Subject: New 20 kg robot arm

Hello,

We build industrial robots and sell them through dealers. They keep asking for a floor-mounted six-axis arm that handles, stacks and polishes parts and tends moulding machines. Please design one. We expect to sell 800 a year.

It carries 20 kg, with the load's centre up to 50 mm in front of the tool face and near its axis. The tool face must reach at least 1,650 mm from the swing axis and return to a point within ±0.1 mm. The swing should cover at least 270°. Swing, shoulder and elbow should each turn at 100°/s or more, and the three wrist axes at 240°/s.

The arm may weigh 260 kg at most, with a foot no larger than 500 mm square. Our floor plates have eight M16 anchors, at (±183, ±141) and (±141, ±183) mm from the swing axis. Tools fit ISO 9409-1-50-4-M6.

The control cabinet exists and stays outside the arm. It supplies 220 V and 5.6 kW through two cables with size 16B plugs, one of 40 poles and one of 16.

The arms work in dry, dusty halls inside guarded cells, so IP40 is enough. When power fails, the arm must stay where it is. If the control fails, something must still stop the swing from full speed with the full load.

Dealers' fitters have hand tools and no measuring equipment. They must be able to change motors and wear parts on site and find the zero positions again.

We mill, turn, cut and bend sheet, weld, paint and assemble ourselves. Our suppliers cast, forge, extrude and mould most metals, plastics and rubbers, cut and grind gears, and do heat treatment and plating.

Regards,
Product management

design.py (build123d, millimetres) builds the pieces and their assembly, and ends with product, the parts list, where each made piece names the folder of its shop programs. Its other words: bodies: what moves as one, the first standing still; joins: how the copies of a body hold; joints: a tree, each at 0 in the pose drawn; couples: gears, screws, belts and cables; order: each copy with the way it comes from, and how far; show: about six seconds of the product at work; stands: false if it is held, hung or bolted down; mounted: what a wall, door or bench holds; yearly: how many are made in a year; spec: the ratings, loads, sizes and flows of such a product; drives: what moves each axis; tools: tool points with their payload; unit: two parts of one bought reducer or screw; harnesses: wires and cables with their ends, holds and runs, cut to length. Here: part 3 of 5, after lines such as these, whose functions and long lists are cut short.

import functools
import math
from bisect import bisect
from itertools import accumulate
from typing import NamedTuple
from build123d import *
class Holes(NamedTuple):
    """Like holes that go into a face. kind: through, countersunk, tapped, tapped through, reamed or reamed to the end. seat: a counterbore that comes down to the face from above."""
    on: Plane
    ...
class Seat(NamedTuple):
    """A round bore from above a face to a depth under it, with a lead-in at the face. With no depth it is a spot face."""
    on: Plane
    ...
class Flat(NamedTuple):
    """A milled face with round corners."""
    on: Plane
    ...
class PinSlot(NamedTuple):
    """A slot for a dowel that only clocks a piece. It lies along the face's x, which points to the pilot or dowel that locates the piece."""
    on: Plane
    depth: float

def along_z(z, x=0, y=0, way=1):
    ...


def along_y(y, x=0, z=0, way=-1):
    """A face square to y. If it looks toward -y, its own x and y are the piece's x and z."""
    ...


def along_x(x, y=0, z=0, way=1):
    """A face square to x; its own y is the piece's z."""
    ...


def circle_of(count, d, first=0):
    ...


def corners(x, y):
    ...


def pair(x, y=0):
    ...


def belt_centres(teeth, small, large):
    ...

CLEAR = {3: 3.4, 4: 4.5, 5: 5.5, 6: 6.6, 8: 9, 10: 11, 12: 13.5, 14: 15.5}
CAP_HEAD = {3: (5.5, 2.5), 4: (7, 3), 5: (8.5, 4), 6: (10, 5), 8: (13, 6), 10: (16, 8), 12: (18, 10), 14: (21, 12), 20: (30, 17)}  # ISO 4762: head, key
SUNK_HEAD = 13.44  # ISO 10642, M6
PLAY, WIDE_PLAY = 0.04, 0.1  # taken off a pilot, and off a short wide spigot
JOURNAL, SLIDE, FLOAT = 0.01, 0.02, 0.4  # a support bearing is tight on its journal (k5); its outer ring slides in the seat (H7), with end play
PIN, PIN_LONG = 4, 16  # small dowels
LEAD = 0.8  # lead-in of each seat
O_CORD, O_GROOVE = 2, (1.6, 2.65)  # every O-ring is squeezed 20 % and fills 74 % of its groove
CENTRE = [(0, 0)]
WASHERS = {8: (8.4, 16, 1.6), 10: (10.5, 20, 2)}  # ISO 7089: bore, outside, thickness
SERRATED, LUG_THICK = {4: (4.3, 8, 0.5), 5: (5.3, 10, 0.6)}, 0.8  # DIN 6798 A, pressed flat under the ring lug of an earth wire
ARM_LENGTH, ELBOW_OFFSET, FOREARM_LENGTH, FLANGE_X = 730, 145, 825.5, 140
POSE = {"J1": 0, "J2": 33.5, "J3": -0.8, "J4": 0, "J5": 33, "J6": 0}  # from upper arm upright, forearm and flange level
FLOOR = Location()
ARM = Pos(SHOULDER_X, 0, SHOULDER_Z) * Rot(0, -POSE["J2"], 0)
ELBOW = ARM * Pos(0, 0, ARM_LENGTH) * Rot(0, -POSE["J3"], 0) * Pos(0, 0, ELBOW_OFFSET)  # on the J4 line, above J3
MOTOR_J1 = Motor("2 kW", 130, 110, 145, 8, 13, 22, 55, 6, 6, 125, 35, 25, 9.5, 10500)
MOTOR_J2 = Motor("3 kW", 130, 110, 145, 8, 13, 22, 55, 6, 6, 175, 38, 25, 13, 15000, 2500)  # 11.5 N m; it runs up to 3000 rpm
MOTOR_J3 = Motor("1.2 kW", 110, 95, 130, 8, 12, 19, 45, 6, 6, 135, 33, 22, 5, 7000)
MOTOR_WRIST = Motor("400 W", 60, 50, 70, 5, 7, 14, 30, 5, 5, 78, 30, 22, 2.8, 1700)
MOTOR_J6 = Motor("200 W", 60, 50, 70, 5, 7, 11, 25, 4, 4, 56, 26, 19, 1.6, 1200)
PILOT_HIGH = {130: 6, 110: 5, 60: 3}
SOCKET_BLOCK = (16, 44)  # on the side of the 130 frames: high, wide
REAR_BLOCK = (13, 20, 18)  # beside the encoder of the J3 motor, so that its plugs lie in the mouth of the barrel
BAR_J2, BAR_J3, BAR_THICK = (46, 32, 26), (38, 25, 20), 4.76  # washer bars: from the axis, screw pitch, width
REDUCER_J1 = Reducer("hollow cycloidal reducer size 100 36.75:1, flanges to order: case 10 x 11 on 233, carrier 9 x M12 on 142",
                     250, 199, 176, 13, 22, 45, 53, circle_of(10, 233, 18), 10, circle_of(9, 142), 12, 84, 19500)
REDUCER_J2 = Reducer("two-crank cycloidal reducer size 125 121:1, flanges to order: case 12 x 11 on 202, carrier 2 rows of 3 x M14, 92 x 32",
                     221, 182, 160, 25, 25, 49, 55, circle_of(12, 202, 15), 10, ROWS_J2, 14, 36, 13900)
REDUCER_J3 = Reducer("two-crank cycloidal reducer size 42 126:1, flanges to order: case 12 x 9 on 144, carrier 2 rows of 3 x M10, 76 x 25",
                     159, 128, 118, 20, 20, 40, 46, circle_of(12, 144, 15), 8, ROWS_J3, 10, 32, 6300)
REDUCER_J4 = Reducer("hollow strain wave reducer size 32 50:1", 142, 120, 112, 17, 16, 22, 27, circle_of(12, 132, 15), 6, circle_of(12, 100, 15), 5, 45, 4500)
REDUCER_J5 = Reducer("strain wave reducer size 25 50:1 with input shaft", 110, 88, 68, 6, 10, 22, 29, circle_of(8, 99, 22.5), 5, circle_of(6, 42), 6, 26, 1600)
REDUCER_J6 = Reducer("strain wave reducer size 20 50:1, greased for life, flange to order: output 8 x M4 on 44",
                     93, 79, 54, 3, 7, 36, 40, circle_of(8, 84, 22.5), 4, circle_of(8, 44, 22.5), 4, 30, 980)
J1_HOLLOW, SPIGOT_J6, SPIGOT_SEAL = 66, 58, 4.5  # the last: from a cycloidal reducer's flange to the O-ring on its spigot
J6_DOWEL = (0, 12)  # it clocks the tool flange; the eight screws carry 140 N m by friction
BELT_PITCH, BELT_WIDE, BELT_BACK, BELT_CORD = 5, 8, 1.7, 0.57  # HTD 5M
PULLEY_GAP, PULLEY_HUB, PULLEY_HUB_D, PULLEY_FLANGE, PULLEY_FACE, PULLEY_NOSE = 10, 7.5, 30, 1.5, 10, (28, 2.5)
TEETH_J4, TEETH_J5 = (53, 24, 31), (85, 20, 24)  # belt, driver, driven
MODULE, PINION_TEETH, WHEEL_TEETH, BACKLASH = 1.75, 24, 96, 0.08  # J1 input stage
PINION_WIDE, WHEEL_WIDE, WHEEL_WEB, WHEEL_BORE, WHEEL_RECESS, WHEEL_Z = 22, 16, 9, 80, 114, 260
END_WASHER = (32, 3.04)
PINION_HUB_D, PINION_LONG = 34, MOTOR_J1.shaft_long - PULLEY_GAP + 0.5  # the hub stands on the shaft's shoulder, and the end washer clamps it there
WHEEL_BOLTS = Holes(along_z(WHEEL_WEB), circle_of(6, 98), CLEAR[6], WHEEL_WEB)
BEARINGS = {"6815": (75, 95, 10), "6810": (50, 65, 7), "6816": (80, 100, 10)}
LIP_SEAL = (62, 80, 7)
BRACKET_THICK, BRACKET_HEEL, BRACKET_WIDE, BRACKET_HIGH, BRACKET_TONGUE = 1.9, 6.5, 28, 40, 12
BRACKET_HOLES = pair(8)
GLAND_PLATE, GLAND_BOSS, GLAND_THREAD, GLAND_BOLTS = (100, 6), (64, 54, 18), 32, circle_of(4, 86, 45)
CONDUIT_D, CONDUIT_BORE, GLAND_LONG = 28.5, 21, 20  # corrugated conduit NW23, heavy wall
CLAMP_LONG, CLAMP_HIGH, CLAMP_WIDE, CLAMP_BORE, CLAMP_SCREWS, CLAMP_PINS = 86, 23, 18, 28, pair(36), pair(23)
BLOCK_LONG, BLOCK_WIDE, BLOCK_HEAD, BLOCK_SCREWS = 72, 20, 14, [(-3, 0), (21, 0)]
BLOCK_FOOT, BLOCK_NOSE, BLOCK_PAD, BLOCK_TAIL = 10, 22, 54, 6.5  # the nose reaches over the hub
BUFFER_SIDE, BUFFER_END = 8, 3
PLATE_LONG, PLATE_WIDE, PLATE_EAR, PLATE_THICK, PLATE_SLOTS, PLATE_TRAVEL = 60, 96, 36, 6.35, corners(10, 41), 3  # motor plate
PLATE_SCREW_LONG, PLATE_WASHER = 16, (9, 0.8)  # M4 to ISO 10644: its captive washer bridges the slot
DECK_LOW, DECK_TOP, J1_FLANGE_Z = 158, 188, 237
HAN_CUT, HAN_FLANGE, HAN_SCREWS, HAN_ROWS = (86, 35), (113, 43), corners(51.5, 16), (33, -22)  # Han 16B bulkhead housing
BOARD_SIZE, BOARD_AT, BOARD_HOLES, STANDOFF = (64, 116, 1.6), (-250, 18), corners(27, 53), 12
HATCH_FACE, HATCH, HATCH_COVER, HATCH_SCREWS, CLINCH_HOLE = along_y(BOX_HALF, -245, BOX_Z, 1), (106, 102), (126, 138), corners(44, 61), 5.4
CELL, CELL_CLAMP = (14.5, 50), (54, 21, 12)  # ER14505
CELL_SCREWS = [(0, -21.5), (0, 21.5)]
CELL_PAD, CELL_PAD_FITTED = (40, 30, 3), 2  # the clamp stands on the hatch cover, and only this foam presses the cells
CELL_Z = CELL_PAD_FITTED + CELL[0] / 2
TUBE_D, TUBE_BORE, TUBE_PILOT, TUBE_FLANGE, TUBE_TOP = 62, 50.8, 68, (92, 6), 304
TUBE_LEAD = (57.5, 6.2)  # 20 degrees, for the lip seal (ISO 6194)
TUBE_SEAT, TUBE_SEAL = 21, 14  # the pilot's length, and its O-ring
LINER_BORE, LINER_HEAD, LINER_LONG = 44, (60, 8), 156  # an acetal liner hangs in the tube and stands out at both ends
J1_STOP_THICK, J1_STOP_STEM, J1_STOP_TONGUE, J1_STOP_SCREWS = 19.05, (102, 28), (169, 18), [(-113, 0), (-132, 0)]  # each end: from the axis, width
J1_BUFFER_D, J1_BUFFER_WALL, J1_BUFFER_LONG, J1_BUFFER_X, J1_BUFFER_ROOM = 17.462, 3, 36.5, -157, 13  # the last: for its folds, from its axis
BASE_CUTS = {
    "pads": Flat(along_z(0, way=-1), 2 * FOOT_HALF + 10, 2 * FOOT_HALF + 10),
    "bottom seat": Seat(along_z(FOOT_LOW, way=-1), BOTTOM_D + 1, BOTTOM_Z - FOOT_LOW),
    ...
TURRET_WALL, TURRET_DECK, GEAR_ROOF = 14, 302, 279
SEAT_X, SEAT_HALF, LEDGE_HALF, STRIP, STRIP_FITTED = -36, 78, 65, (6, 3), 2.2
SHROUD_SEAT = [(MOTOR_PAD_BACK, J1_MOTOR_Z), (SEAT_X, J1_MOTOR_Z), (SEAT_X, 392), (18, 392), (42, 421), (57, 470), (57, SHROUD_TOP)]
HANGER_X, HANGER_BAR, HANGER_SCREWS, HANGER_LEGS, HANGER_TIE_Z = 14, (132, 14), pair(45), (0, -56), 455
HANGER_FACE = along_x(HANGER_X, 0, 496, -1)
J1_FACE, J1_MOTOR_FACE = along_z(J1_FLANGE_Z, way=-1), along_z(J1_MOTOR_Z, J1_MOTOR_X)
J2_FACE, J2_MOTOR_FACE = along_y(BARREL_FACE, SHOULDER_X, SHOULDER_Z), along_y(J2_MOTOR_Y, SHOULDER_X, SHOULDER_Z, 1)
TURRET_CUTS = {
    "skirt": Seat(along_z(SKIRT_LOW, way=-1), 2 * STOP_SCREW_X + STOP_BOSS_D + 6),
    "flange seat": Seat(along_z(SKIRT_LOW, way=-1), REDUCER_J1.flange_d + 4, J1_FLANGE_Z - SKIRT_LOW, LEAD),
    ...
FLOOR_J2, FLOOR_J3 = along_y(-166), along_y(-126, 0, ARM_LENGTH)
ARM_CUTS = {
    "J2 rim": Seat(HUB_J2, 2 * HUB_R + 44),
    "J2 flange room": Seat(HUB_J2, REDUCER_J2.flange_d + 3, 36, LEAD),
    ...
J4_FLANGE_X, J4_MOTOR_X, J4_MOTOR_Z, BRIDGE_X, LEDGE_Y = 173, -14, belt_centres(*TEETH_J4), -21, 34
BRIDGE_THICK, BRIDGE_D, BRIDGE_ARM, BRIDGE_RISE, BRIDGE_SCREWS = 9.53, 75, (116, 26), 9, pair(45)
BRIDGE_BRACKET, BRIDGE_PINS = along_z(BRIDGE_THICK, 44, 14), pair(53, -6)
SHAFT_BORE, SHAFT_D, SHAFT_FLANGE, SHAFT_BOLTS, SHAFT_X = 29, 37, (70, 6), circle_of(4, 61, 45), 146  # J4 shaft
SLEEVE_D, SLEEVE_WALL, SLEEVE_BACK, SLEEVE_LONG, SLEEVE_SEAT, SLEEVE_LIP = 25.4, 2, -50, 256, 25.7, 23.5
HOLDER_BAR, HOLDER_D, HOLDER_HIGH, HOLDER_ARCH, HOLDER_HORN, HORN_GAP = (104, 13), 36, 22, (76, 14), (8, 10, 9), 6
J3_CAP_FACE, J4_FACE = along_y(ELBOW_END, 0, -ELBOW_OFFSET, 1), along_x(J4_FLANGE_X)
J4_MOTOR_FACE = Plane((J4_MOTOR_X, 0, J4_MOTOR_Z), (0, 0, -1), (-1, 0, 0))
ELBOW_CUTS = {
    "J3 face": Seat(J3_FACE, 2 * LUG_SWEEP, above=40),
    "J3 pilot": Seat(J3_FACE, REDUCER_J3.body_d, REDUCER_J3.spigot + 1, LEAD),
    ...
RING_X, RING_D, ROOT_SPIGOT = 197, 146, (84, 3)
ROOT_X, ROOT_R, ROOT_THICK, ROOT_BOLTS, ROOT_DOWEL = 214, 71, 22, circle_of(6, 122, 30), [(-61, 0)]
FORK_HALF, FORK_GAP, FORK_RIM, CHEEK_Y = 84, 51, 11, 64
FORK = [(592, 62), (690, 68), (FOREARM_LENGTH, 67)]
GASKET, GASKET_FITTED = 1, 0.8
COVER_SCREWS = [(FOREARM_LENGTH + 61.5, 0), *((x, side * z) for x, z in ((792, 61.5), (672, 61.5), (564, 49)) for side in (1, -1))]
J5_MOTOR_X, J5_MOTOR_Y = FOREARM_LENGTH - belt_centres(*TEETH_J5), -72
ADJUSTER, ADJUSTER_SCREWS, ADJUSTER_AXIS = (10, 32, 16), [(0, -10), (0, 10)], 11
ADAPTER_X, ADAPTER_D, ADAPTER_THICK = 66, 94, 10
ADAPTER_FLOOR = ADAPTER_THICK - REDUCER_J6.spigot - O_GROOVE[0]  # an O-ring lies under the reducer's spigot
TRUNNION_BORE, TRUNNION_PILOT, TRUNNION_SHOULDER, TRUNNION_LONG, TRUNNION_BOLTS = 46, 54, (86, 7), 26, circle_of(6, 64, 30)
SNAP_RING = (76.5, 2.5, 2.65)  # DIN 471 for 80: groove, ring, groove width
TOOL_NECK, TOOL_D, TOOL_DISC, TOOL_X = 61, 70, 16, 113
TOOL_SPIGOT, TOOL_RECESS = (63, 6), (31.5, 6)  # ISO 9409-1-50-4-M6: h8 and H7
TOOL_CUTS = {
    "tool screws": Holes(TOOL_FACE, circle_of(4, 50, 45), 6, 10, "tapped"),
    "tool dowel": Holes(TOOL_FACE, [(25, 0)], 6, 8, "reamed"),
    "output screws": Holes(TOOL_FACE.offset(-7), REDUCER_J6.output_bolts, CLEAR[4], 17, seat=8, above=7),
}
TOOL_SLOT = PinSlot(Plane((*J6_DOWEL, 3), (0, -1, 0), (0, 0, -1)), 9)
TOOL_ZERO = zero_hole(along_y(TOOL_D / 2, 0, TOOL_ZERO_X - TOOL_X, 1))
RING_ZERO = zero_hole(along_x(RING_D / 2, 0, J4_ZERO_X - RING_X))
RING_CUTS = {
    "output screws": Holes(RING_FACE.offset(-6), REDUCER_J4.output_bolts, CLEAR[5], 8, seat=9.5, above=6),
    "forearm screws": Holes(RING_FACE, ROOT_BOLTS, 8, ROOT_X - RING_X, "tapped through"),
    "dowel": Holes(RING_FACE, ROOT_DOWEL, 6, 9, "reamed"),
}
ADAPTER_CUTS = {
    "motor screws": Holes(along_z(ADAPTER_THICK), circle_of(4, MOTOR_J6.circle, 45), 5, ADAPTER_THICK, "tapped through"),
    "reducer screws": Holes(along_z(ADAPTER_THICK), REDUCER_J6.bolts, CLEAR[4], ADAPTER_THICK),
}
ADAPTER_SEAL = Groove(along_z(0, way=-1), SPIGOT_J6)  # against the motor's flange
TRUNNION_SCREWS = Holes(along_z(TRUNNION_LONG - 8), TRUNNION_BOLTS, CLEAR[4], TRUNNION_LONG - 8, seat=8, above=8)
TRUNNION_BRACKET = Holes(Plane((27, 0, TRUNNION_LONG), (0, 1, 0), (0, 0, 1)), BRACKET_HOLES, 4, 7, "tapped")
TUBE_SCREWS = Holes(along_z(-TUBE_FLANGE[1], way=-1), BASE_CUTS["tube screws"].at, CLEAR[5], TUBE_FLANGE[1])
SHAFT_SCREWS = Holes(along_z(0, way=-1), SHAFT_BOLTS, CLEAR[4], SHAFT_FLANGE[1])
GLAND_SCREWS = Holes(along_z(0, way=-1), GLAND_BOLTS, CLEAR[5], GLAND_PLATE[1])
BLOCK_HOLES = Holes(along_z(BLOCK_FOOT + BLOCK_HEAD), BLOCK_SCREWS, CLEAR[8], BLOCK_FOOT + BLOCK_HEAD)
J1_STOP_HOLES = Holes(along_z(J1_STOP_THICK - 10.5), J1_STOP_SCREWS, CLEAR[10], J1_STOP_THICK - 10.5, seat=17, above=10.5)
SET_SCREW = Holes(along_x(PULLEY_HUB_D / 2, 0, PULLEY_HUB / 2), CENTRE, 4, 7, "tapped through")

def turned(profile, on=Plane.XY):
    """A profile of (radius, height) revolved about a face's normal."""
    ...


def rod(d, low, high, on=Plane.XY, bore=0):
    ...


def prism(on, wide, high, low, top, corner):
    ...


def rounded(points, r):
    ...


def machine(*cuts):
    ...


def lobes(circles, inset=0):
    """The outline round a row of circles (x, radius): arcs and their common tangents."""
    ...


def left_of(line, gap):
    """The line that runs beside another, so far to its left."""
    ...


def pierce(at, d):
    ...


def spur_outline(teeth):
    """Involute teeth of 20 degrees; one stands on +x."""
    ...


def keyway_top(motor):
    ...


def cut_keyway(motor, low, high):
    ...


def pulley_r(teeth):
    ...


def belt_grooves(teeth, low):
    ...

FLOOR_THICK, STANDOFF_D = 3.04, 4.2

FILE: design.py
def make_cable_hanger():
    drop = HANGER_FACE.origin.Z - HANGER_TIE_Z
    with BuildPart() as part:
        with BuildSketch() as sketch:
            Rectangle(*HANGER_BAR)
            with Locations(*((-y, 0) for y in HANGER_LEGS)):
                Rectangle(20, drop + 14, align=(Align.CENTER, Align.MAX))
            fillet(sketch.vertices().group_by(Axis.Y)[0] + sketch.vertices().group_by(Axis.Y)[-1], 4)
            pierce([(x - y, -drop) for y in HANGER_LEGS for x in (-10, 10)], 8)  # notches for the ties
            pierce(HANGER_SCREWS, CLEAR[5])
        extrude(amount=FLOOR_THICK)
    return part.part


def washer_bar(bar, screw):
    _, step, wide = bar
    with BuildPart() as part:
        with BuildSketch():
            SlotCenterToCenter(2 * step, wide, rotation=90)
            pierce([(0, k * step) for k in (-1, 0, 1)], CLEAR[screw])
        extrude(amount=BAR_THICK)
    return part.part


def make_shoulder_washer_bar():
    return washer_bar(BAR_J2, REDUCER_J2.output_bolt)


def make_elbow_washer_bar():
    return washer_bar(BAR_J3, REDUCER_J3.output_bolt)


def make_end_washer():
    return rod(END_WASHER[0], 0, END_WASHER[1], bore=CLEAR[MOTOR_J1.end_screw])


def make_wrist_gasket():
    with BuildPart() as part:
        with BuildSketch():
            add(lobes(FORK))
            add(lobes(FORK, FORK_RIM + 1), mode=Mode.SUBTRACT)
            pierce(COVER_SCREWS, CLEAR[4])
        extrude(amount=GASKET)
    return part.part


# ================================================================ turned pieces: outside and bore as (radius, height), from the bottom up
def stepped(*steps, edge=0.5):
    """Steps (diameter, from, to) as a profile whose free corners are chamfered; a negative edge makes it a bore."""
    points, out = [], math.copysign(1, edge)
    for k, (d, low, high) in enumerate(steps):
        r = d / 2
        points += [(r - edge, low), (r, low + abs(edge))] if k == 0 or out * (d - steps[k - 1][0]) > 2 else [(r, low)]
        points += [(r, high - abs(edge)), (r - edge, high)] if k == len(steps) - 1 or out * (d - steps[k + 1][0]) > 2 else [(r, high)]
    return points


def bored(*steps):
    return stepped(*steps, edge=-0.5)


def pulley_shape(teeth, nose):
    r, face = pulley_r(teeth), PULLEY_HUB + PULLEY_FLANGE
    top = face + PULLEY_FACE
    steps = [(PULLEY_HUB_D, 0, PULLEY_HUB), (round(2 * r + 6), PULLEY_HUB, face), (2 * r, face, top)] + nose * [(PULLEY_NOSE[0] + 0.06, top, top + PULLEY_NOSE[1])]
    return stepped(*steps, edge=0.3), bored((MOTOR_WRIST.shaft, 0, steps[-1][2]))


BELT_X = PULLEY_GAP + PULLEY_HUB + PULLEY_FLANGE  # from a motor's flange to the teeth of its pulley
SHAFT_JOURNAL_R = (BEARINGS["6810"][0] + JOURNAL) / 2
SHAFT_SEAT, SHAFT_TEETH = SHAFT_X - BRIDGE_X, SHAFT_X - J4_MOTOR_X + BELT_X
RING_THICK, TOOL_LONG = ROOT_X - RING_X, FLANGE_X - TOOL_X
RING_FLOOR = RING_THICK - ROOT_SPIGOT[1] - 1
FLANGE_R, NOSE_R = 21.5, PULLEY_NOSE[0] / 2
GROOVE_Z = TRUNNION_SHOULDER[1] + BEARINGS["6816"][2]
SHAPES = {
    "cable tube": (stepped((TUBE_FLANGE[0], -TUBE_FLANGE[1], 0), (TUBE_PILOT - PLAY, 0, TUBE_SEAT),
                           (TUBE_D, TUBE_SEAT, TUBE_TOP - DECK_LOW))[:-2] + [(TUBE_D / 2, TUBE_TOP - DECK_LOW - TUBE_LEAD[1]), (TUBE_LEAD[0] / 2, TUBE_TOP - DECK_LOW)],
                   stepped((TUBE_BORE, -TUBE_FLANGE[1], TUBE_TOP - DECK_LOW), edge=-1.5)),
    "tube liner": (stepped((TUBE_BORE + 0.08, -LINER_LONG, 0), (LINER_HEAD[0], 0, LINER_HEAD[1]), edge=1),
                   [(LINER_BORE / 2 + 1.5, -LINER_LONG), (LINER_BORE / 2, 4 - LINER_LONG), (LINER_BORE / 2, 0), (LINER_BORE / 2 + 1.5, 5), (LINER_BORE / 2 + 5, LINER_HEAD[1])]),
    "pinion": (stepped((PINION_HUB_D, 0, PINION_LONG - PINION_WIDE), (MODULE * (PINION_TEETH + 2), PINION_LONG - PINION_WIDE, PINION_LONG)), bored((MOTOR_J1.shaft, 0, PINION_LONG))),
    "centre wheel": (stepped((MODULE * (WHEEL_TEETH + 2), 0, WHEEL_WIDE)), bored((WHEEL_BORE, 0, WHEEL_WEB), (WHEEL_RECESS, WHEEL_WEB, WHEEL_WIDE))),
    "gland plate": (stepped((GLAND_PLATE[0], 0, GLAND_PLATE[1]), edge=1) + [(GLAND_BOSS[0] / 2, GLAND_PLATE[1]), (GLAND_BOSS[1] / 2, GLAND_BOSS[2])],
                    bored((GLAND_THREAD, 0, GLAND_BOSS[2]))),
    "J4 ring": (stepped((RING_D, 0, RING_THICK)),
                bored((REDUCER_J4.output_d, 0, 3), (SLEEVE_SEAT, 3, RING_FLOOR - 2), (SLEEVE_LIP, RING_FLOOR - 2, RING_FLOOR), (ROOT_SPIGOT[0], RING_FLOOR, RING_THICK))),
    "J4 shaft": (stepped((SHAFT_FLANGE[0], 0, SHAFT_FLANGE[1])) + [(SHAFT_D / 2, SHAFT_FLANGE[1]), (SHAFT_D / 2, SHAFT_SEAT - 26), (26.5, SHAFT_SEAT - 4), (26.5, SHAFT_SEAT),
                 (SHAFT_JOURNAL_R, SHAFT_SEAT), (SHAFT_JOURNAL_R, SHAFT_SEAT + 8), (pulley_r(TEETH_J4[2]), SHAFT_SEAT + 9),
                 (pulley_r(TEETH_J4[2]), SHAFT_TEETH + PULLEY_FACE)], bored((SHAFT_D, 0, 3), (SHAFT_BORE, 3, SHAFT_TEETH + PULLEY_FACE))),
    "cable sleeve": (stepped((SLEEVE_D, 0, SLEEVE_LONG), edge=0.4), stepped((SLEEVE_D - 2 * SLEEVE_WALL, 0, SLEEVE_LONG), edge=-0.4)),
    "pulley 20": pulley_shape(TEETH_J5[1], False),
    "pulley 24": pulley_shape(TEETH_J5[2], True),
    "pulley flange": ([(FLANGE_R - 0.5, 0), (FLANGE_R, 0.5), (FLANGE_R, PULLEY_NOSE[1])], [(NOSE_R + 0.3, 0), (NOSE_R, 0.3), (NOSE_R, PULLEY_NOSE[1])]),
    "trunnion": (stepped((TRUNNION_PILOT - PLAY, -4, 0), (TRUNNION_SHOULDER[0], 0, TRUNNION_SHOULDER[1]), (BEARINGS["6816"][0] + JOURNAL, TRUNNION_SHOULDER[1], TRUNNION_LONG)),
                 stepped((TRUNNION_BORE, -4, TRUNNION_LONG), edge=-1.5)),
    "J6 adapter": (stepped((ADAPTER_D - WIDE_PLAY, 0, ADAPTER_THICK)), bored((MOTOR_J6.pilot, 0, ADAPTER_FLOOR), (SPIGOT_J6, ADAPTER_FLOOR, ADAPTER_THICK))),
    "tool flange": (stepped((TOOL_NECK, 0, TOOL_LONG - TOOL_DISC), (TOOL_D, TOOL_LONG - TOOL_DISC, TOOL_LONG - TOOL_SPIGOT[1]),
                            (TOOL_SPIGOT[0] - SLIDE, TOOL_LONG - TOOL_SPIGOT[1], TOOL_LONG), edge=LEAD),
                    bored((REDUCER_J6.output_d, 0, 3), (8, 3, TOOL_LONG - TOOL_RECESS[1]), (TOOL_RECESS[0], TOOL_LONG - TOOL_RECESS[1], TOOL_LONG))),
}


def blank(name):
    outside, bore = SHAPES[name]
    with BuildSketch(Plane.XZ) as half:
        Polygon(*outside, *bore[::-1], align=None)
    revolve(half.sketch, Axis.Z)


def make_cable_tube():
    with BuildPart() as part:
        blank("cable tube")
        add(rod(TUBE_PILOT + 2, TUBE_SEAL - O_GROOVE[1] / 2, TUBE_SEAL + O_GROOVE[1] / 2, bore=TUBE_PILOT - 2 * O_GROOVE[0]), mode=Mode.SUBTRACT)
        machine(TUBE_SCREWS)
    return part.part


def make_tube_liner():
    with BuildPart() as part:
        blank("tube liner")
    return part.part


def make_pinion():
    with BuildPart() as part:
        blank("pinion")
        extrude(spur_outline(PINION_TEETH), PINION_LONG, dir=(0, 0, 1), mode=Mode.INTERSECT)
        cut_keyway(MOTOR_J1, 0, PINION_LONG)
    return part.part


def make_centre_wheel():
    with BuildPart() as part:
        blank("centre wheel")
        machine(WHEEL_BOLTS)
        extrude(spur_outline(WHEEL_TEETH), WHEEL_WIDE, dir=(0, 0, 1), mode=Mode.INTERSECT)
    return part.part


def make_gland_plate():
    with BuildPart() as part:
        blank("gland plate")
        machine(GLAND_SCREWS)
    return part.part


def make_j4_ring():
    with BuildPart() as part:
        blank("J4 ring")
        machine(*RING_CUTS.values(), RING_ZERO)
    return part.part


def make_j4_shaft():
    with BuildPart() as part:
        blank("J4 shaft")
        add(belt_grooves(TEETH_J4[2], SHAFT_TEETH), mode=Mode.SUBTRACT)
        machine(SHAFT_SCREWS)
    return part.part


def make_cable_sleeve():
    with BuildPart() as part:
        blank("cable sleeve")
    return part.part


def pulley(teeth):
    with BuildPart() as part:
        blank(f"pulley {teeth}")
        add(belt_grooves(teeth, PULLEY_HUB + PULLEY_FLANGE), mode=Mode.SUBTRACT)
        cut_keyway(MOTOR_WRIST, 0, MOTOR_WRIST.shaft_long)
        machine(SET_SCREW)
    return part.part


def make_pulley_20t():
    return pulley(TEETH_J5[1])


def make_pulley_24t():
    return pulley(TEETH_J5[2])


def make_pulley_flange():
    with BuildPart() as part:
        blank("pulley flange")
    return part.part


def make_trunnion():
    with BuildPart() as part:
        blank("trunnion")
        add(rod(TRUNNION_SHOULDER[0], GROOVE_Z, GROOVE_Z + SNAP_RING[2], bore=SNAP_RING[0]), mode=Mode.SUBTRACT)
        machine(TRUNNION_SCREWS, TRUNNION_BRACKET)
    return part.part


def make_j6_adapter():
    with BuildPart() as part:
        blank("J6 adapter")
        machine(*ADAPTER_CUTS.values(), ADAPTER_SEAL)
    return part.part


def make_tool_flange():
    with BuildPart() as part:
        blank("tool flange")
        machine(*TOOL_CUTS.values(), TOOL_SLOT, TOOL_ZERO)
    return part.part


# ================================================================ pieces from plate and bar
BLOCK_STEP = Flat(along_z(BLOCK_FOOT, -BLOCK_LONG / 2, way=-1), 2 * BLOCK_NOSE, BLOCK_WIDE + 24, above=BLOCK_FOOT)


def block_outline():
    return rounded(corners(BLOCK_LONG / 2, (BLOCK_WIDE - WIDE_PLAY) / 2), 7)


def block_body():
    with BuildPart() as part:
        extrude(block_outline(), BLOCK_FOOT + BLOCK_HEAD)
        machine(BLOCK_STEP)
    return part.part


def make_stop_block():
    with BuildPart() as part:
        add(block_body())
        machine(BLOCK_HOLES)
    return part.part


def make_stop_buffer():
    with BuildPart() as part:
        with BuildSketch(along_z(BLOCK_FOOT)):
            RectangleRounded(BLOCK_LONG + 2 * BUFFER_END, BLOCK_WIDE + 2 * BUFFER_SIDE, 7)
        extrude(amount=BLOCK_HEAD, taper=1)
        fillet(part.faces().sort_by(Axis.Z)[-1].edges(), 1.5)
        add(block_body(), mode=Mode.SUBTRACT)
    return part.part


J1_STOP_EYE = Holes(along_y(-J1_STOP_TONGUE[1] / 2, J1_BUFFER_X, J1_STOP_THICK / 2), CENTRE, CLEAR[10], J1_STOP_TONGUE[1])


def base_stop_outline():
    (start, stem), (end, tongue), corner = J1_STOP_STEM, J1_STOP_TONGUE, 6.5
    with BuildSketch() as sketch:
        with Locations((-(start + end) / 2, 0)):
            RectangleRounded(end - start, stem, 4)
        with Locations(*((J1_BUFFER_X - corner, side * (tongue + stem) / 2) for side in (1, -1))):
            RectangleRounded(J1_BUFFER_D + 4 * corner, stem, corner, mode=Mode.SUBTRACT)
    return sketch.face()


def make_base_stop():
    with BuildPart() as part:
        extrude(base_stop_outline(), J1_STOP_THICK)
        machine(J1_STOP_HOLES, J1_STOP_EYE)
    return part.part


def make_base_buffer():
    return rod(J1_BUFFER_D, 0, J1_BUFFER_LONG, bore=J1_BUFFER_D - 2 * J1_BUFFER_WALL)


PLATE_CUTS = {
    "pilot": Seat(along_z(0, way=-1), MOTOR_WRIST.pilot, PLATE_THICK + 0.5, LEAD, 1),
    "motor screws": Holes(along_z(0, way=-1), circle_of(4, MOTOR_WRIST.circle, 45), 5, PLATE_THICK, "tapped through"),
}


def motor_plate_outline():
    a, b, c = PLATE_LONG / 2, PLATE_EAR / 2, PLATE_WIDE / 2
    half = [(a, -a), (a, a), (b, a), (b, c), (-b, c), (-b, a)]
    with BuildSketch() as sketch:
        add(rounded(half + [(-x, -y) for x, y in half], 5.5))
        with Locations(*PLATE_SLOTS):
            SlotCenterToCenter(PLATE_TRAVEL, CLEAR[4], mode=Mode.SUBTRACT)
    return sketch.face()


def make_motor_plate():
    with BuildPart() as part:
        extrude(motor_plate_outline(), PLATE_THICK)
        machine(*PLATE_CUTS.values())
    return part.part


BRIDGE_CUTS = {
    "shaft hole": Seat(along_z(0, way=-1), 60, BRIDGE_THICK + 0.5, above=1),
    "bearing seat": Seat(along_z(0, way=-1), BEARINGS["6810"][1] + SLIDE, BEARINGS["6810"][2] + FLOAT, 0.5, 1),
    "screws": Holes(along_z(0, way=-1), BRIDGE_SCREWS, CLEAR[5], BRIDGE_THICK),
    "dowel": Holes(along_z(0, *BRIDGE_PINS[0], -1), CENTRE, PIN, BRIDGE_THICK + 0.3, "reamed"),
    "dowel slot": PinSlot(along_z(0, *BRIDGE_PINS[1], -1), BRIDGE_THICK + 0.3),
    "bracket screws": Holes(BRIDGE_BRACKET, BRACKET_HOLES, 4, BRIDGE_THICK, "tapped through"),
}


def bridge_outline():
    with BuildSketch() as sketch:
        Circle(BRIDGE_D / 2)
        with Locations((0, BRIDGE_RISE / 2)):
            Rectangle(BRIDGE_ARM[0], BRIDGE_ARM[1] + BRIDGE_RISE)
        fillet(sketch.vertices(), 5.5)
    return sketch.face()


def make_bearing_bridge():
    with BuildPart() as part:
        extrude(bridge_outline(), BRIDGE_THICK)
        machine(*BRIDGE_CUTS.values())
    return part.part

HOLDER_CUTS = {
    "arch": Flat(along_z(HOLDER_ARCH[1], way=-1), HOLDER_ARCH[0], HOLDER_D + 22, above=HOLDER_ARCH[1]),
    "sleeve seat": Seat(along_z(HOLDER_ARCH[1], way=-1), SLEEVE_D - 0.09, 6, 0.5, 1),
    "cable hole": Seat(along_z(HOLDER_HIGH - 2, 0, 3.2, -1), 18, 2.5, above=1),
    "screws": Holes(along_z(0, way=-1), BRIDGE_SCREWS, CLEAR[5], HOLDER_HIGH),
}


def holder_outline():
    with BuildSketch() as sketch:
        Circle(HOLDER_D / 2)
        RectangleRounded(*HOLDER_BAR, 3)
        fillet(sketch.vertices().sort_by_distance((0, 0, 0))[:4], 7)
    return sketch.face()


def horn_outline():
    wide, deep, _ = HOLDER_HORN
    return rounded([(x, y - HORN_GAP - deep / 2) for x, y in corners(wide / 2, deep / 2)], 2.5)


def make_sleeve_holder():
    with BuildPart() as part:
        extrude(holder_outline(), HOLDER_HIGH)
        extrude(horn_outline(), HOLDER_HIGH + HOLDER_HORN[2])
        machine(*HOLDER_CUTS.values())
    return part.part


ADJUSTER_CUTS = {
    "screws": Holes(along_z(ADJUSTER[2]), ADJUSTER_SCREWS, CLEAR[4], ADJUSTER[2]),
    "tension screw": Holes(along_x(ADJUSTER[0] / 2, 0, ADJUSTER_AXIS), CENTRE, 4, ADJUSTER[0], "tapped through"),
}


def adjuster_outline():
    return rounded(corners(ADJUSTER[0] / 2, ADJUSTER[1] / 2), 2)


def make_belt_adjuster():
    with BuildPart() as part:
        extrude(adjuster_outline(), ADJUSTER[2])
        machine(*ADJUSTER_CUTS.values())
    return part.part


def clamp_outline():
    with BuildSketch() as sketch:
        RectangleRounded(CLAMP_LONG, CLAMP_HIGH, 2, align=(Align.CENTER, Align.MIN))
        Circle(CLAMP_BORE / 2, mode=Mode.SUBTRACT)
    return sketch.face()


CLAMP_BACK = along_y(CLAMP_HIGH, 0, CLAMP_WIDE / 2, 1)
SADDLE_HOLES, YOKE_HOLES = Holes(CLAMP_BACK, CLAMP_SCREWS, CLEAR[6], CLAMP_HIGH), Holes(CLAMP_BACK, CLAMP_SCREWS, 6, CLAMP_HIGH, "tapped through")
SADDLE_PINS, YOKE_PINS = Holes(along_y(0, 0, CLAMP_WIDE / 2), CLAMP_PINS, PIN, 9, "reamed"), Holes(along_y(0, 0, CLAMP_WIDE / 2), CLAMP_PINS, PIN + 0.1, 9)


def make_clamp_saddle():
    with BuildPart() as part:
        extrude(clamp_outline(), CLAMP_WIDE)
        machine(SADDLE_HOLES, SADDLE_PINS)
    return part.part


def make_clamp_yoke():
    with BuildPart() as part:
        extrude(clamp_outline(), CLAMP_WIDE)
        machine(YOKE_HOLES, YOKE_PINS)
    return part.part


CELL_CLAMP_HOLES = Holes(along_y(CELL_CLAMP[1], 0, CELL_CLAMP[2] / 2, 1), [(y, x) for x, y in CELL_SCREWS], CLEAR[3], CELL_CLAMP[1])
CELL_STEP = 9


def cell_clamp_outline():
    with BuildSketch() as sketch:
        RectangleRounded(*CELL_CLAMP[:2], 1.5, align=(Align.CENTER, Align.MIN))
        Rectangle(2 * CELL_STEP + CELL[0], 2 * CELL_Z, mode=Mode.SUBTRACT)
        pierce(pair(CELL_STEP, CELL_Z), CELL[0])
    return sketch.face()


def make_cell_clamp():
    with BuildPart() as part:
        extrude(cell_clamp_outline(), CELL_CLAMP[2])
        machine(CELL_CLAMP_HOLES)
    return part.part


def make_encoder_board():
    with BuildPart() as part:
        with BuildSketch():
            Rectangle(*BOARD_SIZE[:2])
            pierce(BOARD_HOLES, 3.2)
        extrude(amount=BOARD_SIZE[2])
    return part.part


# ================================================================ bought parts
def socket_of(motor, which):
    side = 1 if which == "power" else -1
    if motor is MOTOR_J3:
        return Plane((motor.frame / 2 - 1 - REAR_BLOCK[0] / 2, side * REAR_BLOCK[1] / 2, -motor.stator - motor.brake - REAR_BLOCK[2] / 2), (0, 0, 1), (0, side, 0))
    if motor.frame > 60:
        return Plane((motor.frame / 2 + SOCKET_BLOCK[0] / 2 + 0.5, side * 11, -motor.stator - 2), (0, 1, 0), (0, 0, 1))
    return Plane((motor.frame / 2, side * 6, -motor.stator - motor.brake / 2), (0, 0, 1), (1, 0, 0))


def octagon(motor, top, long):
    with BuildSketch(along_z(top)) as sketch:
        RegularPolygon(motor.frame / 2, 8, major_radius=False, rotation=22.5)
    extrude(sketch.sketch, -long)


def motor_stator(motor):
    with BuildPart() as part:
        with BuildSketch():
            Rectangle(motor.frame, motor.frame)
            Circle(motor.circle / 2 + 0.9 * motor.bolt, mode=Mode.INTERSECT)
            pierce(circle_of(4, motor.circle, 45), CLEAR[motor.bolt])
        extrude(amount=-motor.flange)
        octagon(motor, -motor.flange, motor.stator - motor.flange)
        add(turned([(0, 0), *stepped((motor.pilot - PLAY, -1, PILOT_HIGH[motor.frame]))[1:], (0, PILOT_HIGH[motor.frame])]))
        add([rod(motor.shaft + 3.06, -motor.stator, 10), rod(motor.frame / 2 + 1, 10 - motor.stator, -motor.flange - 4)], mode=Mode.SUBTRACT)
    return part.part


def motor_brake(motor):
    with BuildPart() as part:
        octagon(motor, -motor.stator, motor.brake)
        if motor is MOTOR_J3:
            with Locations((motor.frame / 2 - 1, 0, -motor.stator - motor.brake)):
                Box(*REAR_BLOCK, align=(Align.MAX, Align.CENTER, Align.MAX))
        elif motor.frame > 60:
            with Locations((motor.frame / 2, 0, -motor.stator - 2)):
                Box(SOCKET_BLOCK[0] + 1, SOCKET_BLOCK[1], motor.brake - 4, align=(Align.MIN, Align.CENTER, Align.MAX))
        add(rod(motor.shaft + 4, -motor.stator - motor.brake, 0), mode=Mode.SUBTRACT)
    return part.part


def motor_encoder(motor):
    top = -motor.stator - motor.brake
    with BuildPart() as part:
        add(rod(min(motor.frame - 10, 80), top - motor.encoder, top))
        fillet(part.edges().sort_by(Axis.Z)[0], 3)
        add(rod(motor.shaft + 4, top - 8, top), mode=Mode.SUBTRACT)
    return part.part


def add_key(motor, low, high):
    with Locations((0, 0, low)):
        Box(keyway_top(motor) - 0.3, motor.key - 0.02, high - low, align=(Align.MIN, Align.CENTER, Align.MIN))


def motor_rotor(motor):
    with BuildPart() as part:
        add(rod(motor.shaft + 3, -motor.stator - motor.brake - 6, PULLEY_GAP))
        add(rod(motor.frame / 2, 10.2 - motor.stator, -motor.flange - 4.2))
        add(turned([(0, 0), *stepped((motor.shaft - 0.02, 0, motor.shaft_long)), (0, motor.shaft_long)]))
        add_key(motor, PULLEY_GAP + 1, motor.shaft_long - 1)
        add(rod(motor.end_screw, motor.shaft_long - 3 * motor.end_screw, motor.shaft_long), mode=Mode.SUBTRACT)
    return part.part


def race(unit):
    """Where a reducer's output bearing holds its output in the case."""
    return 2, unit.body - (8 if unit is REDUCER_J6 else 4), unit.output_d - 8


def reducer_case(unit):
    low, high, d = race(unit)
    spigot = {REDUCER_J5.name: 70, REDUCER_J6.name: SPIGOT_J6}.get(unit.name, unit.body_d)
    with BuildPart() as part:
        add(turned([(0, -unit.spigot), *stepped((spigot - PLAY, -unit.spigot, 0), (unit.flange_d, 0, unit.flange), (unit.body_d - PLAY, unit.flange, unit.body), edge=LEAD), (0, unit.body)]))
        back = -unit.spigot if "cycloidal" in unit.name else -2
        add([rod(unit.output_d + 0.06, back, low), rod(d + 0.1, low, high), rod(unit.output_d + 0.06, high, unit.body)], mode=Mode.SUBTRACT)
        add(rod(unit.input_d + 0.08, -unit.spigot, 0), mode=Mode.SUBTRACT)
        if "cycloidal" in unit.name:
            add(rod(spigot + 2, -SPIGOT_SEAL - O_GROOVE[1] / 2, -SPIGOT_SEAL + O_GROOVE[1] / 2, bore=spigot - 2 * O_GROOVE[0]), mode=Mode.SUBTRACT)
        machine(Holes(along_z(unit.flange), unit.bolts, CLEAR[unit.bolt], unit.flange, seat=CAP_HEAD[unit.bolt][0] + 1.5, above=unit.body))
    return part.part


def output_thread(unit):
    return 1.5 * unit.output_bolt + 4


def reducer_output(unit):
    low, high, d = race(unit)
    back = 8 - unit.spigot if "cycloidal" in unit.name else -1.5
    bore, room = {REDUCER_J1.name: (J1_HOLLOW, 22), REDUCER_J4.name: (SHAFT_BORE, 12), REDUCER_J5.name: (0, 12), REDUCER_J6.name: (0, 24)}.get(unit.name, (0, unit.output))
    with BuildPart() as part:
        add(turned([(0, back), *stepped((unit.output_d - PLAY, back, low - 0.1), (d, low - 0.1, high + 0.1), (unit.output_d - PLAY, high + 0.1, unit.output)), (0, unit.output)]))
        add(rod(unit.input_d + 0.1, back, room), mode=Mode.SUBTRACT)
        if bore:
            Hole(bore / 2)
        add([rod(unit.output_bolt, -output_thread(unit), 0, along_z(unit.output, *p)) for p in unit.output_bolts], mode=Mode.SUBTRACT)
        if unit is REDUCER_J6:
            add(rod(PIN, -PIN_LONG / 2, 0, along_z(unit.output, *J6_DOWEL)), mode=Mode.SUBTRACT)
    return part.part


GEAR_TIP = 32  # from a motor's shaft end to the end of its input gear


def input_gear(unit, motor, tip=GEAR_TIP):
    """The reducer's own input member, keyed on the motor's shaft; in the motor's frame."""
    end = motor.shaft_long + tip
    with BuildPart() as part:
        add(turned([(0, PULLEY_GAP), *stepped((unit.input_d - 1, PULLEY_GAP, motor.shaft_long + 2), (motor.shaft, motor.shaft_long + 2, end)), (0, end)]))
        add([rod(motor.shaft, 0, motor.shaft_long + 0.5), rod(CLEAR[motor.end_screw], 0, end)], mode=Mode.SUBTRACT)
        cut_keyway(motor, 0, motor.shaft_long)
    return part.part


def make_j1_centre_shaft():
    bearing = BEARINGS["6815"]
    with BuildPart() as part:
        add(turned([(TUBE_D / 2 + 2, J1_FLANGE_Z - 21.8), *stepped((REDUCER_J1.input_d, J1_FLANGE_Z - 21.8, WHEEL_Z - 10), (112, WHEEL_Z - 10, WHEEL_Z),
                    (WHEEL_BORE - PLAY, WHEEL_Z, GEAR_ROOF), (bearing[0], GEAR_ROOF, GEAR_ROOF + bearing[2] - 0.5)), (TUBE_D / 2 + 2, GEAR_ROOF + bearing[2] - 0.5)]))
        add([rod(6, -10, 0, along_z(WHEEL_Z, *p)) for p in WHEEL_BOLTS.at], mode=Mode.SUBTRACT)
    return part.part


def make_j4_wave_generator():
    face = SHAFT_X - J4_FLANGE_X
    with BuildPart() as part:
        add(turned([(SHAFT_BORE / 2, face - 2.5), *stepped((SHAFT_D - PLAY, face - 2.5, face), (SHAFT_FLANGE[0], face, -REDUCER_J4.spigot - 0.2),
                    (REDUCER_J4.input_d, -REDUCER_J4.spigot - 0.2, 11.8)), (SHAFT_BORE / 2, 11.8)]))
        add([rod(4, 0, 9, along_z(face, *p)) for p in SHAFT_BOLTS], mode=Mode.SUBTRACT)
    return part.part


J5_PULLEY_Z = J5_MOTOR_Y - PULLEY_GAP + CHEEK_Y + REDUCER_J5.flange  # in the reducer's frame


def make_j5_wave_generator():
    end = J5_PULLEY_Z - MOTOR_WRIST.shaft_long + PULLEY_GAP
    with BuildPart() as part:
        add(turned([(0, end), *stepped((MOTOR_WRIST.shaft - 0.02, end, J5_PULLEY_Z), (REDUCER_J5.input_d + 4, J5_PULLEY_Z, -REDUCER_J5.spigot - 0.2),
                    (REDUCER_J5.input_d, -REDUCER_J5.spigot - 0.2, 11.8)), (0, 11.8)]))
        add_key(MOTOR_WRIST, end + 1, J5_PULLEY_Z - 1)
    return part.part


def bearing_ring(size, outer):
    bore, d, wide = BEARINGS[size]
    middle = (bore + d) / 4 + (0.02 if outer else -0.02)
    track = [(middle, 0), (middle, wide / 4), (middle + 1, wide / 2), (middle, 3 * wide / 4), (middle, wide)]
    return turned(stepped((d, 0, wide)) + track[::-1] if outer else track + bored((bore, 0, wide))[::-1])


def make_lip_seal():
    bore, d, wide = LIP_SEAL
    return turned([(d / 2, 0), (d / 2, wide), (bore / 2 + 1.5, wide), (bore / 2 - 0.1, 2), (bore / 2 + 1, 0.5), (bore / 2 + 3, 0.5), (bore / 2 + 3, wide - 2), (d / 2 - 2, wide - 2), (d / 2 - 2, 0)])


def o_ring(middle):
    with BuildPart() as part:
        Torus(middle / 2, O_CORD / 2)
    return part.part


def belt(teeth, small, large):
    """The back of a toothed belt, from its motor's pulley along +x; the teeth are left off."""
    wheels = [(0, pulley_r(small)), (belt_centres(teeth, small, large), pulley_r(large))]
    with BuildPart() as part:
        with BuildSketch():
            add(lobes(wheels, -BELT_BACK))
            add(lobes(wheels), mode=Mode.SUBTRACT)
        extrude(amount=BELT_WIDE)
    return part.part


def make_snap_ring():
    with BuildPart() as part:
        add(rod(87, 0, SNAP_RING[1], bore=SNAP_RING[0]))
        Box(60, 6, 10, align=(Align.MIN, Align.CENTER, Align.CENTER), mode=Mode.SUBTRACT)
    return part.part


def hexagon(across, low, high, mode=Mode.ADD):
    with BuildSketch(along_z(low)) as sketch:
        RegularPolygon(across / 2, 6, major_radius=False)
    extrude(sketch.sketch, high - low, mode=mode)


def cap_screw(d, long):
    head, key = CAP_HEAD[d]
    with BuildPart() as part:
        add(turned([(0, -long), (d / 2 - 0.4, -long), (d / 2, 0.4 - long), (d / 2, 0), (head / 2, 0), (head / 2, 0.9 * d), (head / 2 - 0.1 * d, d), (0, d)]))
        hexagon(key, 0.45 * d, d, Mode.SUBTRACT)
    return part.part


def make_clamp_screw():
    with BuildPart() as part:
        add(turned([(0, -60), (2.6, -60), (3, -59.6), (3, 3 - SUNK_HEAD / 2), (SUNK_HEAD / 2, 0), (0, 0)]))
        hexagon(4, -2.2, 0, Mode.SUBTRACT)
    return part.part


def make_plate_screw():
    d, thick = PLATE_WASHER
    with BuildPart() as part:
        add([rod(d, 0, thick), Pos(0, 0, thick) * cap_screw(4, PLATE_SCREW_LONG)])
    return part.part


def set_screw(long):
    with BuildPart() as part:
        add(turned([(0, -long), (1.5, -long), (2, 0.5 - long), (2, 0), (0, 0)]))
        hexagon(2, -2, 0, Mode.SUBTRACT)
    return part.part


def nut(d, across, high):
    with BuildPart() as part:
        hexagon(across, 0, high)
        Hole(d / 2)
    return part.part


def make_buffer_bolt():
    with BuildPart() as part:
        add(turned([(0, -100), (4.4, -100), (5, -99.4), (5, 0), (0, 0)]))
        hexagon(16, 0, 6.4)
    return part.part


def make_earth_stud():
    return turned([(0, 0), (2.5, 0), (2.5, 15.4), (1.9, 16), (0, 16)])  # self-clinching: its head, which sinks into the plate, is left off


def dowel(d):
    return turned([(0, 0), *stepped((d, 0, PIN_LONG)), (0, PIN_LONG)])


def washer(bore, d, thick):
    return rod(d, 0, thick, bore=bore)


def make_clinch_nut():
    return turned([(2, -0.9), (CLINCH_HOLE / 2, -0.9), (CLINCH_HOLE / 2, 0), (3.95, 0), (3.95, 2), (2, 2)])


def make_shroud_strip():
    free = left_of(SHROUD_SEAT, STRIP[1])
    with BuildPart() as part:
        with BuildSketch() as sketch:
            Polygon(*SHROUD_SEAT, *free[::-1], align=None)
            fillet(sketch.vertices().sort_by_distance(free[2])[0], STRIP[1])
        extrude(amount=STRIP[0])
    return part.part


def make_grease_plug():
    with BuildPart() as part:
        add(turned([(0, -7), *stepped((10, -7, 1)), (0, 1)]))  # its taper is left off
        hexagon(5, -3, 1, Mode.SUBTRACT)
    return part.part


def make_standoff():
    return rod(STANDOFF_D, 0, STANDOFF, bore=3)  # self-clinching: its head, which sinks into the tray, is left off


def make_lithium_cell():
    return turned([(0, 0), *stepped((CELL[0], 0, CELL[1]), edge=1), (0, CELL[1])])


def make_cell_pad():
    return prism(Plane.XY, *CELL_PAD[:2], 0, CELL_PAD[2], 1)


def make_conduit_gland():
    with BuildPart() as part:
        add(turned([(0, -12), *stepped((GLAND_THREAD, -12, 0), (45, 0, GLAND_LONG), edge=1), (0, GLAND_LONG)]))
        hexagon(50, 2, 11)
        add([rod(CONDUIT_D - 2, -12, 0), rod(CONDUIT_D, 0, GLAND_LONG)], mode=Mode.SUBTRACT)
    return part.part


INSERT_BACK, INSERT_SEAT, INSERT_SCREWS = 8, 20, corners(38.75, 13.5)  # size 16B


def make_socket_housing():
    with BuildPart() as part:
        add([prism(Plane.XY, *HAN_FLANGE, 0, 4, 4), prism(Plane.XY, 93, 42, 0, 28, 4)])
        add([prism(Plane.XY, 72, 35, 0, 28, 2), prism(Plane.XY, 85, 35, INSERT_SEAT, 28, 2)], mode=Mode.SUBTRACT)
        add([rod(3, INSERT_SEAT - 8, INSERT_SEAT, along_z(0, *p)) for p in INSERT_SCREWS], mode=Mode.SUBTRACT)
        with Locations(*HAN_SCREWS):
            Hole(CLEAR[4] / 2)
        with Locations((-50, 0, 24), (50, 0, 24)):  # the two latches
            Box(8, 20, 14)
    return part.part


def make_multipole_insert():
    with BuildPart() as part:
        add([prism(Plane.XY, 71, 34, -INSERT_BACK, 26, 2), prism(Plane.XY, 84, 34, INSERT_SEAT, INSERT_SEAT + 2, 2)])
        with Locations(*INSERT_SCREWS):
            Hole(CLEAR[3] / 2)
    return part.part


# ================================================================ where every copy sits, and the order in which it is fitted
# Screws are class 12.9 unless named otherwise, zinc-flake coated, and all but the earth screws go in with thread locker; the parts list gives only their sizes
COPIES, SCREWS, O_RINGS, JOINS, EARTHS = [], {}, {}, [], {}


def fit(piece, body, place):
    """Notes one more copy of a piece, and gives its name."""
    name = f"{piece}-{sum(copy[1] == piece for copy in COPIES) + 1}"
    COPIES.append((name, piece, body, place))
    return name


def placed(piece, part):
    return [place * part for _, kind, _, place in COPIES if kind == piece]


def spot(frame, *point):
    return [round(v, 3) for v in (frame * Pos(*point)).position]


def way(frame, *vector):
    return [round(v, 6) for v in (frame * Pos(*(vector or (0, 0, 1)))).position - frame.position]


def put(names, face=None, travel=60):
    """A step in which copies come in against a face."""
    step = {"put": [names] if isinstance(names, str) else list(names)}
    return step if face is None else {**step, "from": way(face), "travel": travel}


def sideways(step, face, at, lift):
    """The same step, for a copy that comes in toward the face's axis, so far above its place."""
    return {"put": step["put"], "path": [way(face, 0, 0, lift), way(face, *at, 0)]}


def group(name, *steps):
    return {"group": name, "steps": list(steps)}


def screws(d, long, body, face, at, rise=0):
    """A step in which cap screws go in; their heads bear so far above the face."""
    SCREWS[f"Screw M{d}x{long}"] = (d, long)
    return put([fit(f"Screw M{d}x{long}", body, face * Pos(x, y, rise)) for x, y in at], face, long + 1)


def into(holes, long, body, frame, rise):
    return screws(holes.d, long, body, frame * holes.on.location, holes.at, rise)


def join(a, b, how="press"):
    JOINS.append([a, b, how])


def fit_motor(motor, joint, body, face, turn=0):
    """Stator, rotor, brake and encoder."""
    return [fit(f"Motor {motor.name} stator", body, face), fit(f"Motor {motor.name} rotor", f"{joint} rotor", face * Rot(0, 0, turn)),
            fit(f"Motor {motor.name} brake", body, face), fit(f"Motor {motor.name} encoder", body, face)]


def fit_bearing(size, outer_body, inner_body, place):
    return [fit(f"Bearing {size} outer ring", outer_body, place), fit(f"Bearing {size} inner ring", inner_body, place)]


def fit_o_ring(bore, body, face, stretch=0):
    """A step in which an O-ring is laid in its groove under a face."""
    O_RINGS[f"O-ring {bore}x{O_CORD}"] = bore + O_CORD + stretch
    return put(fit(f"O-ring {bore}x{O_CORD}", body, face * Pos(0, 0, -O_GROOVE[0] / 2)), face, 220)


def fit_seal(body, frame, cut):
    return fit_o_ring(cut.d - 2 * O_CORD, body, frame * cut.on.location)


def fit_earth(name, body, face, d):
    """A step in which a serrated washer is laid on a bare face; notes the ring lug that lies on it."""
    ring = fit(f"Serrated washer M{d}", body, face)
    EARTHS[name] = {"on": ring, "by": f"ring M{d}", "at": spot(face, 0, 0, SERRATED[d][2]), "out": way(face, 1, 0, 0), "row": way(face)}
    return put(ring, face, 15)


def fit_plug(body, frame, hole):
    face = frame * hole.on.location
    return put(fit("Grease plug", body, face * Pos(*hole.at[0])), face, 20)


def fit_pins(host, body, face, at):
    """A step in which small dowels are pressed half way into a face."""
    pins = [fit("Dowel 4x16", body, face * Pos(x, y, -PIN_LONG / 2)) for x, y in at]
    JOINS.extend([pin, host, "press"] for pin in pins)
    return put(pins, face, 20)


def fit_plate_screws(body, face):
    return put([fit("Plate screw", body, face * Pos(x, y, PLATE_THICK)) for x, y in PLATE_SLOTS], face, PLATE_SCREW_LONG + 1)


def fit_bracket(body, face, long=10):
    return [put(fit("Cable bracket", body, face), face, 30), screws(4, long, body, face, BRACKET_HOLES, BRACKET_THICK)]


def fit_pulley(teeth, body, face):
    """A keyed pulley against its shaft's shoulder, with the set screw on the key."""
    wheel = fit(f"Pulley {teeth}T", body, face)
    grub = face * along_x(keyway_top(MOTOR_WRIST) - 0.3 + 6, 0, PULLEY_HUB / 2).location
    steps = [put(wheel, face, 30), put(fit("Set screw M4x6", body, grub), grub, 10)]
    if teeth == TEETH_J5[2]:
        ring = fit("Pulley flange", body, face * Pos(0, 0, PULLEY_HUB + PULLEY_FLANGE + PULLEY_FACE))
        join(ring, wheel)
        steps.append(put(ring, face, 10))
    return steps


def fit_gland(body, frame, cuts):
    face = frame * cuts["gland face"].on.location
    return [put(fit("Gland plate", body, face), face), into(cuts["gland screws"], 16, body, frame, GLAND_PLATE[1]),
            put(fit("Conduit gland", body, face * Pos(0, 0, GLAND_BOSS[2])), face, 30)]


def fit_socket(kind, face):
    return [put(fit("Socket housing", "base", face), face), screws(4, 8, "base", face, HAN_SCREWS, 4),
            put(fit(f"{kind} insert", "base", face), face), screws(3, 8, "base", face, INSERT_SCREWS, INSERT_SEAT + 2)]


def fit_block(body, frame, cuts):
    face = frame * cuts["block screws"].on.location
    block, buffer = fit("Stop block", body, face), fit("Stop buffer", body, face)
    join(buffer, block, "overmould")
    return [group(f"{body} stop", put(block), put(buffer, face, 30)), put(f"@{body} stop", face), into(cuts["block screws"], 35, body, frame, BLOCK_HOLES.depth)]


def fit_main_joint(joint, unit, motor, body, frame, cuts, case_screw, sockets):
    """J2 and J3: the reducer from the arm's side, the motor with its input gear from the other."""
    face = frame * cuts[f"{joint} face"].on.location
    flange = frame * Plane(cuts[f"{joint} motor face"].on.origin, sockets, (0, -1, 0)).location
    parts = [fit(f"{joint} reducer case", body, face), fit(f"{joint} reducer carrier", "upper arm", face * Rot(0, 0, POSE[joint] * (1 if joint == "J2" else -1)))]
    return flange, [
        group(f"{joint} reducer", put(parts), put(fit(f"{joint} O-ring", body, face * Pos(0, 0, -SPIGOT_SEAL)), face * OVER, 30)),
        put(f"@{joint} reducer", face), into(cuts[f"{joint} screws"], case_screw, body, frame, unit.flange),
        group(f"{joint} motor", put(fit_motor(motor, joint, body, flange)), put(fit(f"{joint} input gear", f"{joint} rotor", flange), flange),
              screws(motor.end_screw, 45, f"{joint} rotor", flange, CENTRE, motor.shaft_long + GEAR_TIP)),
        fit_o_ring(motor.pilot, body, flange * OVER), put(f"@{joint} motor", flange * OVER, 320), into(cuts[f"{joint} motor screws"], 25, body, frame, motor.flange),
        fit_plug(body, frame, cuts[f"{joint} outlet"])]


def fit_hub(unit, bar, name, floor, long):
    face = ARM * floor.location
    port = ARM_CUTS[f"{'J2' if unit is REDUCER_J2 else 'J3'} grease port"]
    return [put([fit(name, "upper arm", face * Pos(x, 0)) for x in (-bar[0], bar[0])], face, 100),
            screws(unit.output_bolt, long, "upper arm", face, unit.output_bolts, BAR_THICK), fit_plug("upper arm", ARM, port)]


OVER = Rot(180, 0, 0)

# ---- J1
j1_face, j1_flange = J1_FACE.location, J1_MOTOR_FACE.location * OVER
base, turret = fit("Base", "base", FLOOR), fit("Turret", "turret", FLOOR)
j1_parts = [fit("J1 reducer case", "turret", j1_face), fit("J1 reducer carrier", "base", j1_face), fit("J1 centre shaft", "J1 centre gear", FLOOR)]
j1_bearing = fit_bearing("6815", "turret", "J1 centre gear", Pos(0, 0, GEAR_ROOF))
seal = fit("Lip seal", "turret", Pos(0, 0, GEAR_ROOF + 11))
tube, liner = fit("Cable tube", "base", Pos(0, 0, DECK_LOW)), fit("Tube liner", "base", Pos(0, 0, TUBE_TOP))
join(j1_bearing[1], j1_parts[2]), join(seal, turret), join(liner, tube)
half_tooth = 180 / PINION_TEETH
pinion_place = j1_flange * Rot(0, 0, half_tooth) * Pos(0, 0, PULLEY_GAP)
stop_face = BASE_CUTS["stop screws"].on.location
buffer_faces = [stop_face * J1_STOP_EYE.on.location * turn for turn in (FLOOR, Pos(0, 0, -J1_STOP_EYE.depth) * OVER)]
head_face, nut_face = (face * Pos(0, 0, J1_BUFFER_LONG + WASHERS[10][2]) for face in buffer_faces)

ORDER = [
    put(base),
    group("base stop", put(fit("Buffer bolt", "base", head_face)),
          *(put(fit(piece, "base", face), nut_face, 110) for piece, face in (
              ("Washer M10", head_face * OVER), ("Base buffer", buffer_faces[0]), ("Base stop", stop_face), ("Base buffer", buffer_faces[1]),
              ("Washer M10", nut_face * OVER), ("Thin nut M10", nut_face)))),
    put("@base stop", FLOOR), into(BASE_CUTS["stop screws"], 25, "base", FLOOR, J1_STOP_HOLES.depth),
    *(fit_seal("base", FLOOR, BASE_CUTS[name]) for name in ("rim seal", "sump seal")), fit_plug("base", FLOOR, BASE_CUTS["drain plug"]),
    group("J1 reducer", put(j1_parts), put(fit("J1 O-ring", "turret", j1_face * Pos(0, 0, -SPIGOT_SEAL)), FLOOR),
          put(fit("Centre wheel", "J1 centre gear", Pos(0, 0, WHEEL_Z)), FLOOR), screws(6, 16, "J1 centre gear", Pos(0, 0, WHEEL_Z) * WHEEL_BOLTS.on.location, WHEEL_BOLTS.at),
          put(j1_bearing, FLOOR, 20)),
    group("turret", put(turret), put(seal, j1_face, 110), put("@J1 reducer", j1_face, 110), into(TURRET_CUTS["J1 screws"], 40, "turret", FLOOR, REDUCER_J1.flange),
          put(fit("Stop screw", "turret", TURRET_CUTS["stop screw"].on.location), j1_face)),
    put("@turret", FLOOR),
    screws(12, 45, "base", along_z(DECK_LOW, way=-1).location, REDUCER_J1.output_bolts),
    group("cable tube", put(tube), fit_o_ring(TUBE_PILOT - 2 * O_CORD, "base", Pos(0, 0, DECK_LOW + TUBE_SEAL + O_GROOVE[0] / 2), 0.4)),
    put("@cable tube", j1_face, 310), into(BASE_CUTS["tube screws"], 16, "base", FLOOR, TUBE_FLANGE[1]),
    {"put": [liner], "path": [[0, 0, LINER_LONG + 13], [-300, 0, 0]]},
    put(fit("Cable hanger", "turret", HANGER_FACE.location), HANGER_FACE.location), into(TURRET_CUTS["hanger screws"], 12, "turret", FLOOR, FLOOR_THICK),
    group("J1 motor", put(fit_motor(MOTOR_J1, "J1", "turret", j1_flange, half_tooth)), put(fit("Pinion", "J1 rotor", pinion_place), j1_flange, 30),
          put(fit("End washer", "J1 rotor", pinion_place * Pos(0, 0, PINION_LONG)), j1_flange, 10), screws(6, 16, "J1 rotor", pinion_place, CENTRE, PINION_LONG + END_WASHER[1])),
    fit_o_ring(MOTOR_J1.pilot, "turret", J1_MOTOR_FACE.location), put("@J1 motor", FLOOR, 300), into(TURRET_CUTS["J1 motor screws"], 25, "turret", FLOOR, MOTOR_J1.flange),
    *(fit_plug("turret", FLOOR, TURRET_CUTS[name]) for name in ("grease inlet", "grease port")),
]

# ---- J2 and the upper arm
j2_flange, steps = fit_main_joint("J2", REDUCER_J2, MOTOR_J2, "turret", FLOOR, TURRET_CUTS, 45, (-1, 0, 0))
ORDER += [*steps, group("upper arm", put(fit("Upper arm", "upper arm", ARM)), *(fit_seal("upper arm", ARM, cut) for name, cut in ARM_CUTS.items() if name.endswith("seal"))),
          put("@upper arm", J2_FACE.location, 80), *fit_hub(REDUCER_J2, BAR_J2, "Shoulder washer bar", FLOOR_J2, 55)]

# ---- the elbow with J3 and J4
j3_flange, steps = fit_main_joint("J3", REDUCER_J3, MOTOR_J3, "elbow", ELBOW, ELBOW_CUTS, 35, (0, 0, 1))
j4_face, j4_plate = ELBOW * J4_FACE.location, ELBOW * J4_MOTOR_FACE.location
j4_flange = ELBOW * Plane(J4_MOTOR_FACE.origin, (0, 1, 0), (-1, 0, 0)).location
shaft_face, bridge_face, ring_face = (ELBOW * face.location for face in (along_x(SHAFT_X, way=-1), along_x(BRIDGE_X, way=-1), along_x(RING_X)))
j4_parts = [fit("J4 reducer case", "elbow", j4_face), fit("J4 reducer output", "forearm", j4_face), fit("J4 wave generator", "J4 input", j4_face)]
shaft, bridge, j4_bearing = fit("J4 shaft", "J4 input", shaft_face), fit("Bearing bridge", "elbow", bridge_face), fit_bearing("6810", "elbow", "J4 input", bridge_face)
holder_face = bridge_face * Pos(0, 0, BRIDGE_THICK)
ring, sleeve, holder = fit("J4 ring", "forearm", ring_face), fit("Cable sleeve", "elbow", ELBOW * along_x(SLEEVE_BACK).location), fit("Sleeve holder", "elbow", holder_face)
root_dowel = fit("Dowel 6x16", "forearm", ring_face * Pos(*ROOT_DOWEL[0], RING_THICK - 8))
join(j4_bearing[1], shaft), join(root_dowel, ring), join(sleeve, holder)
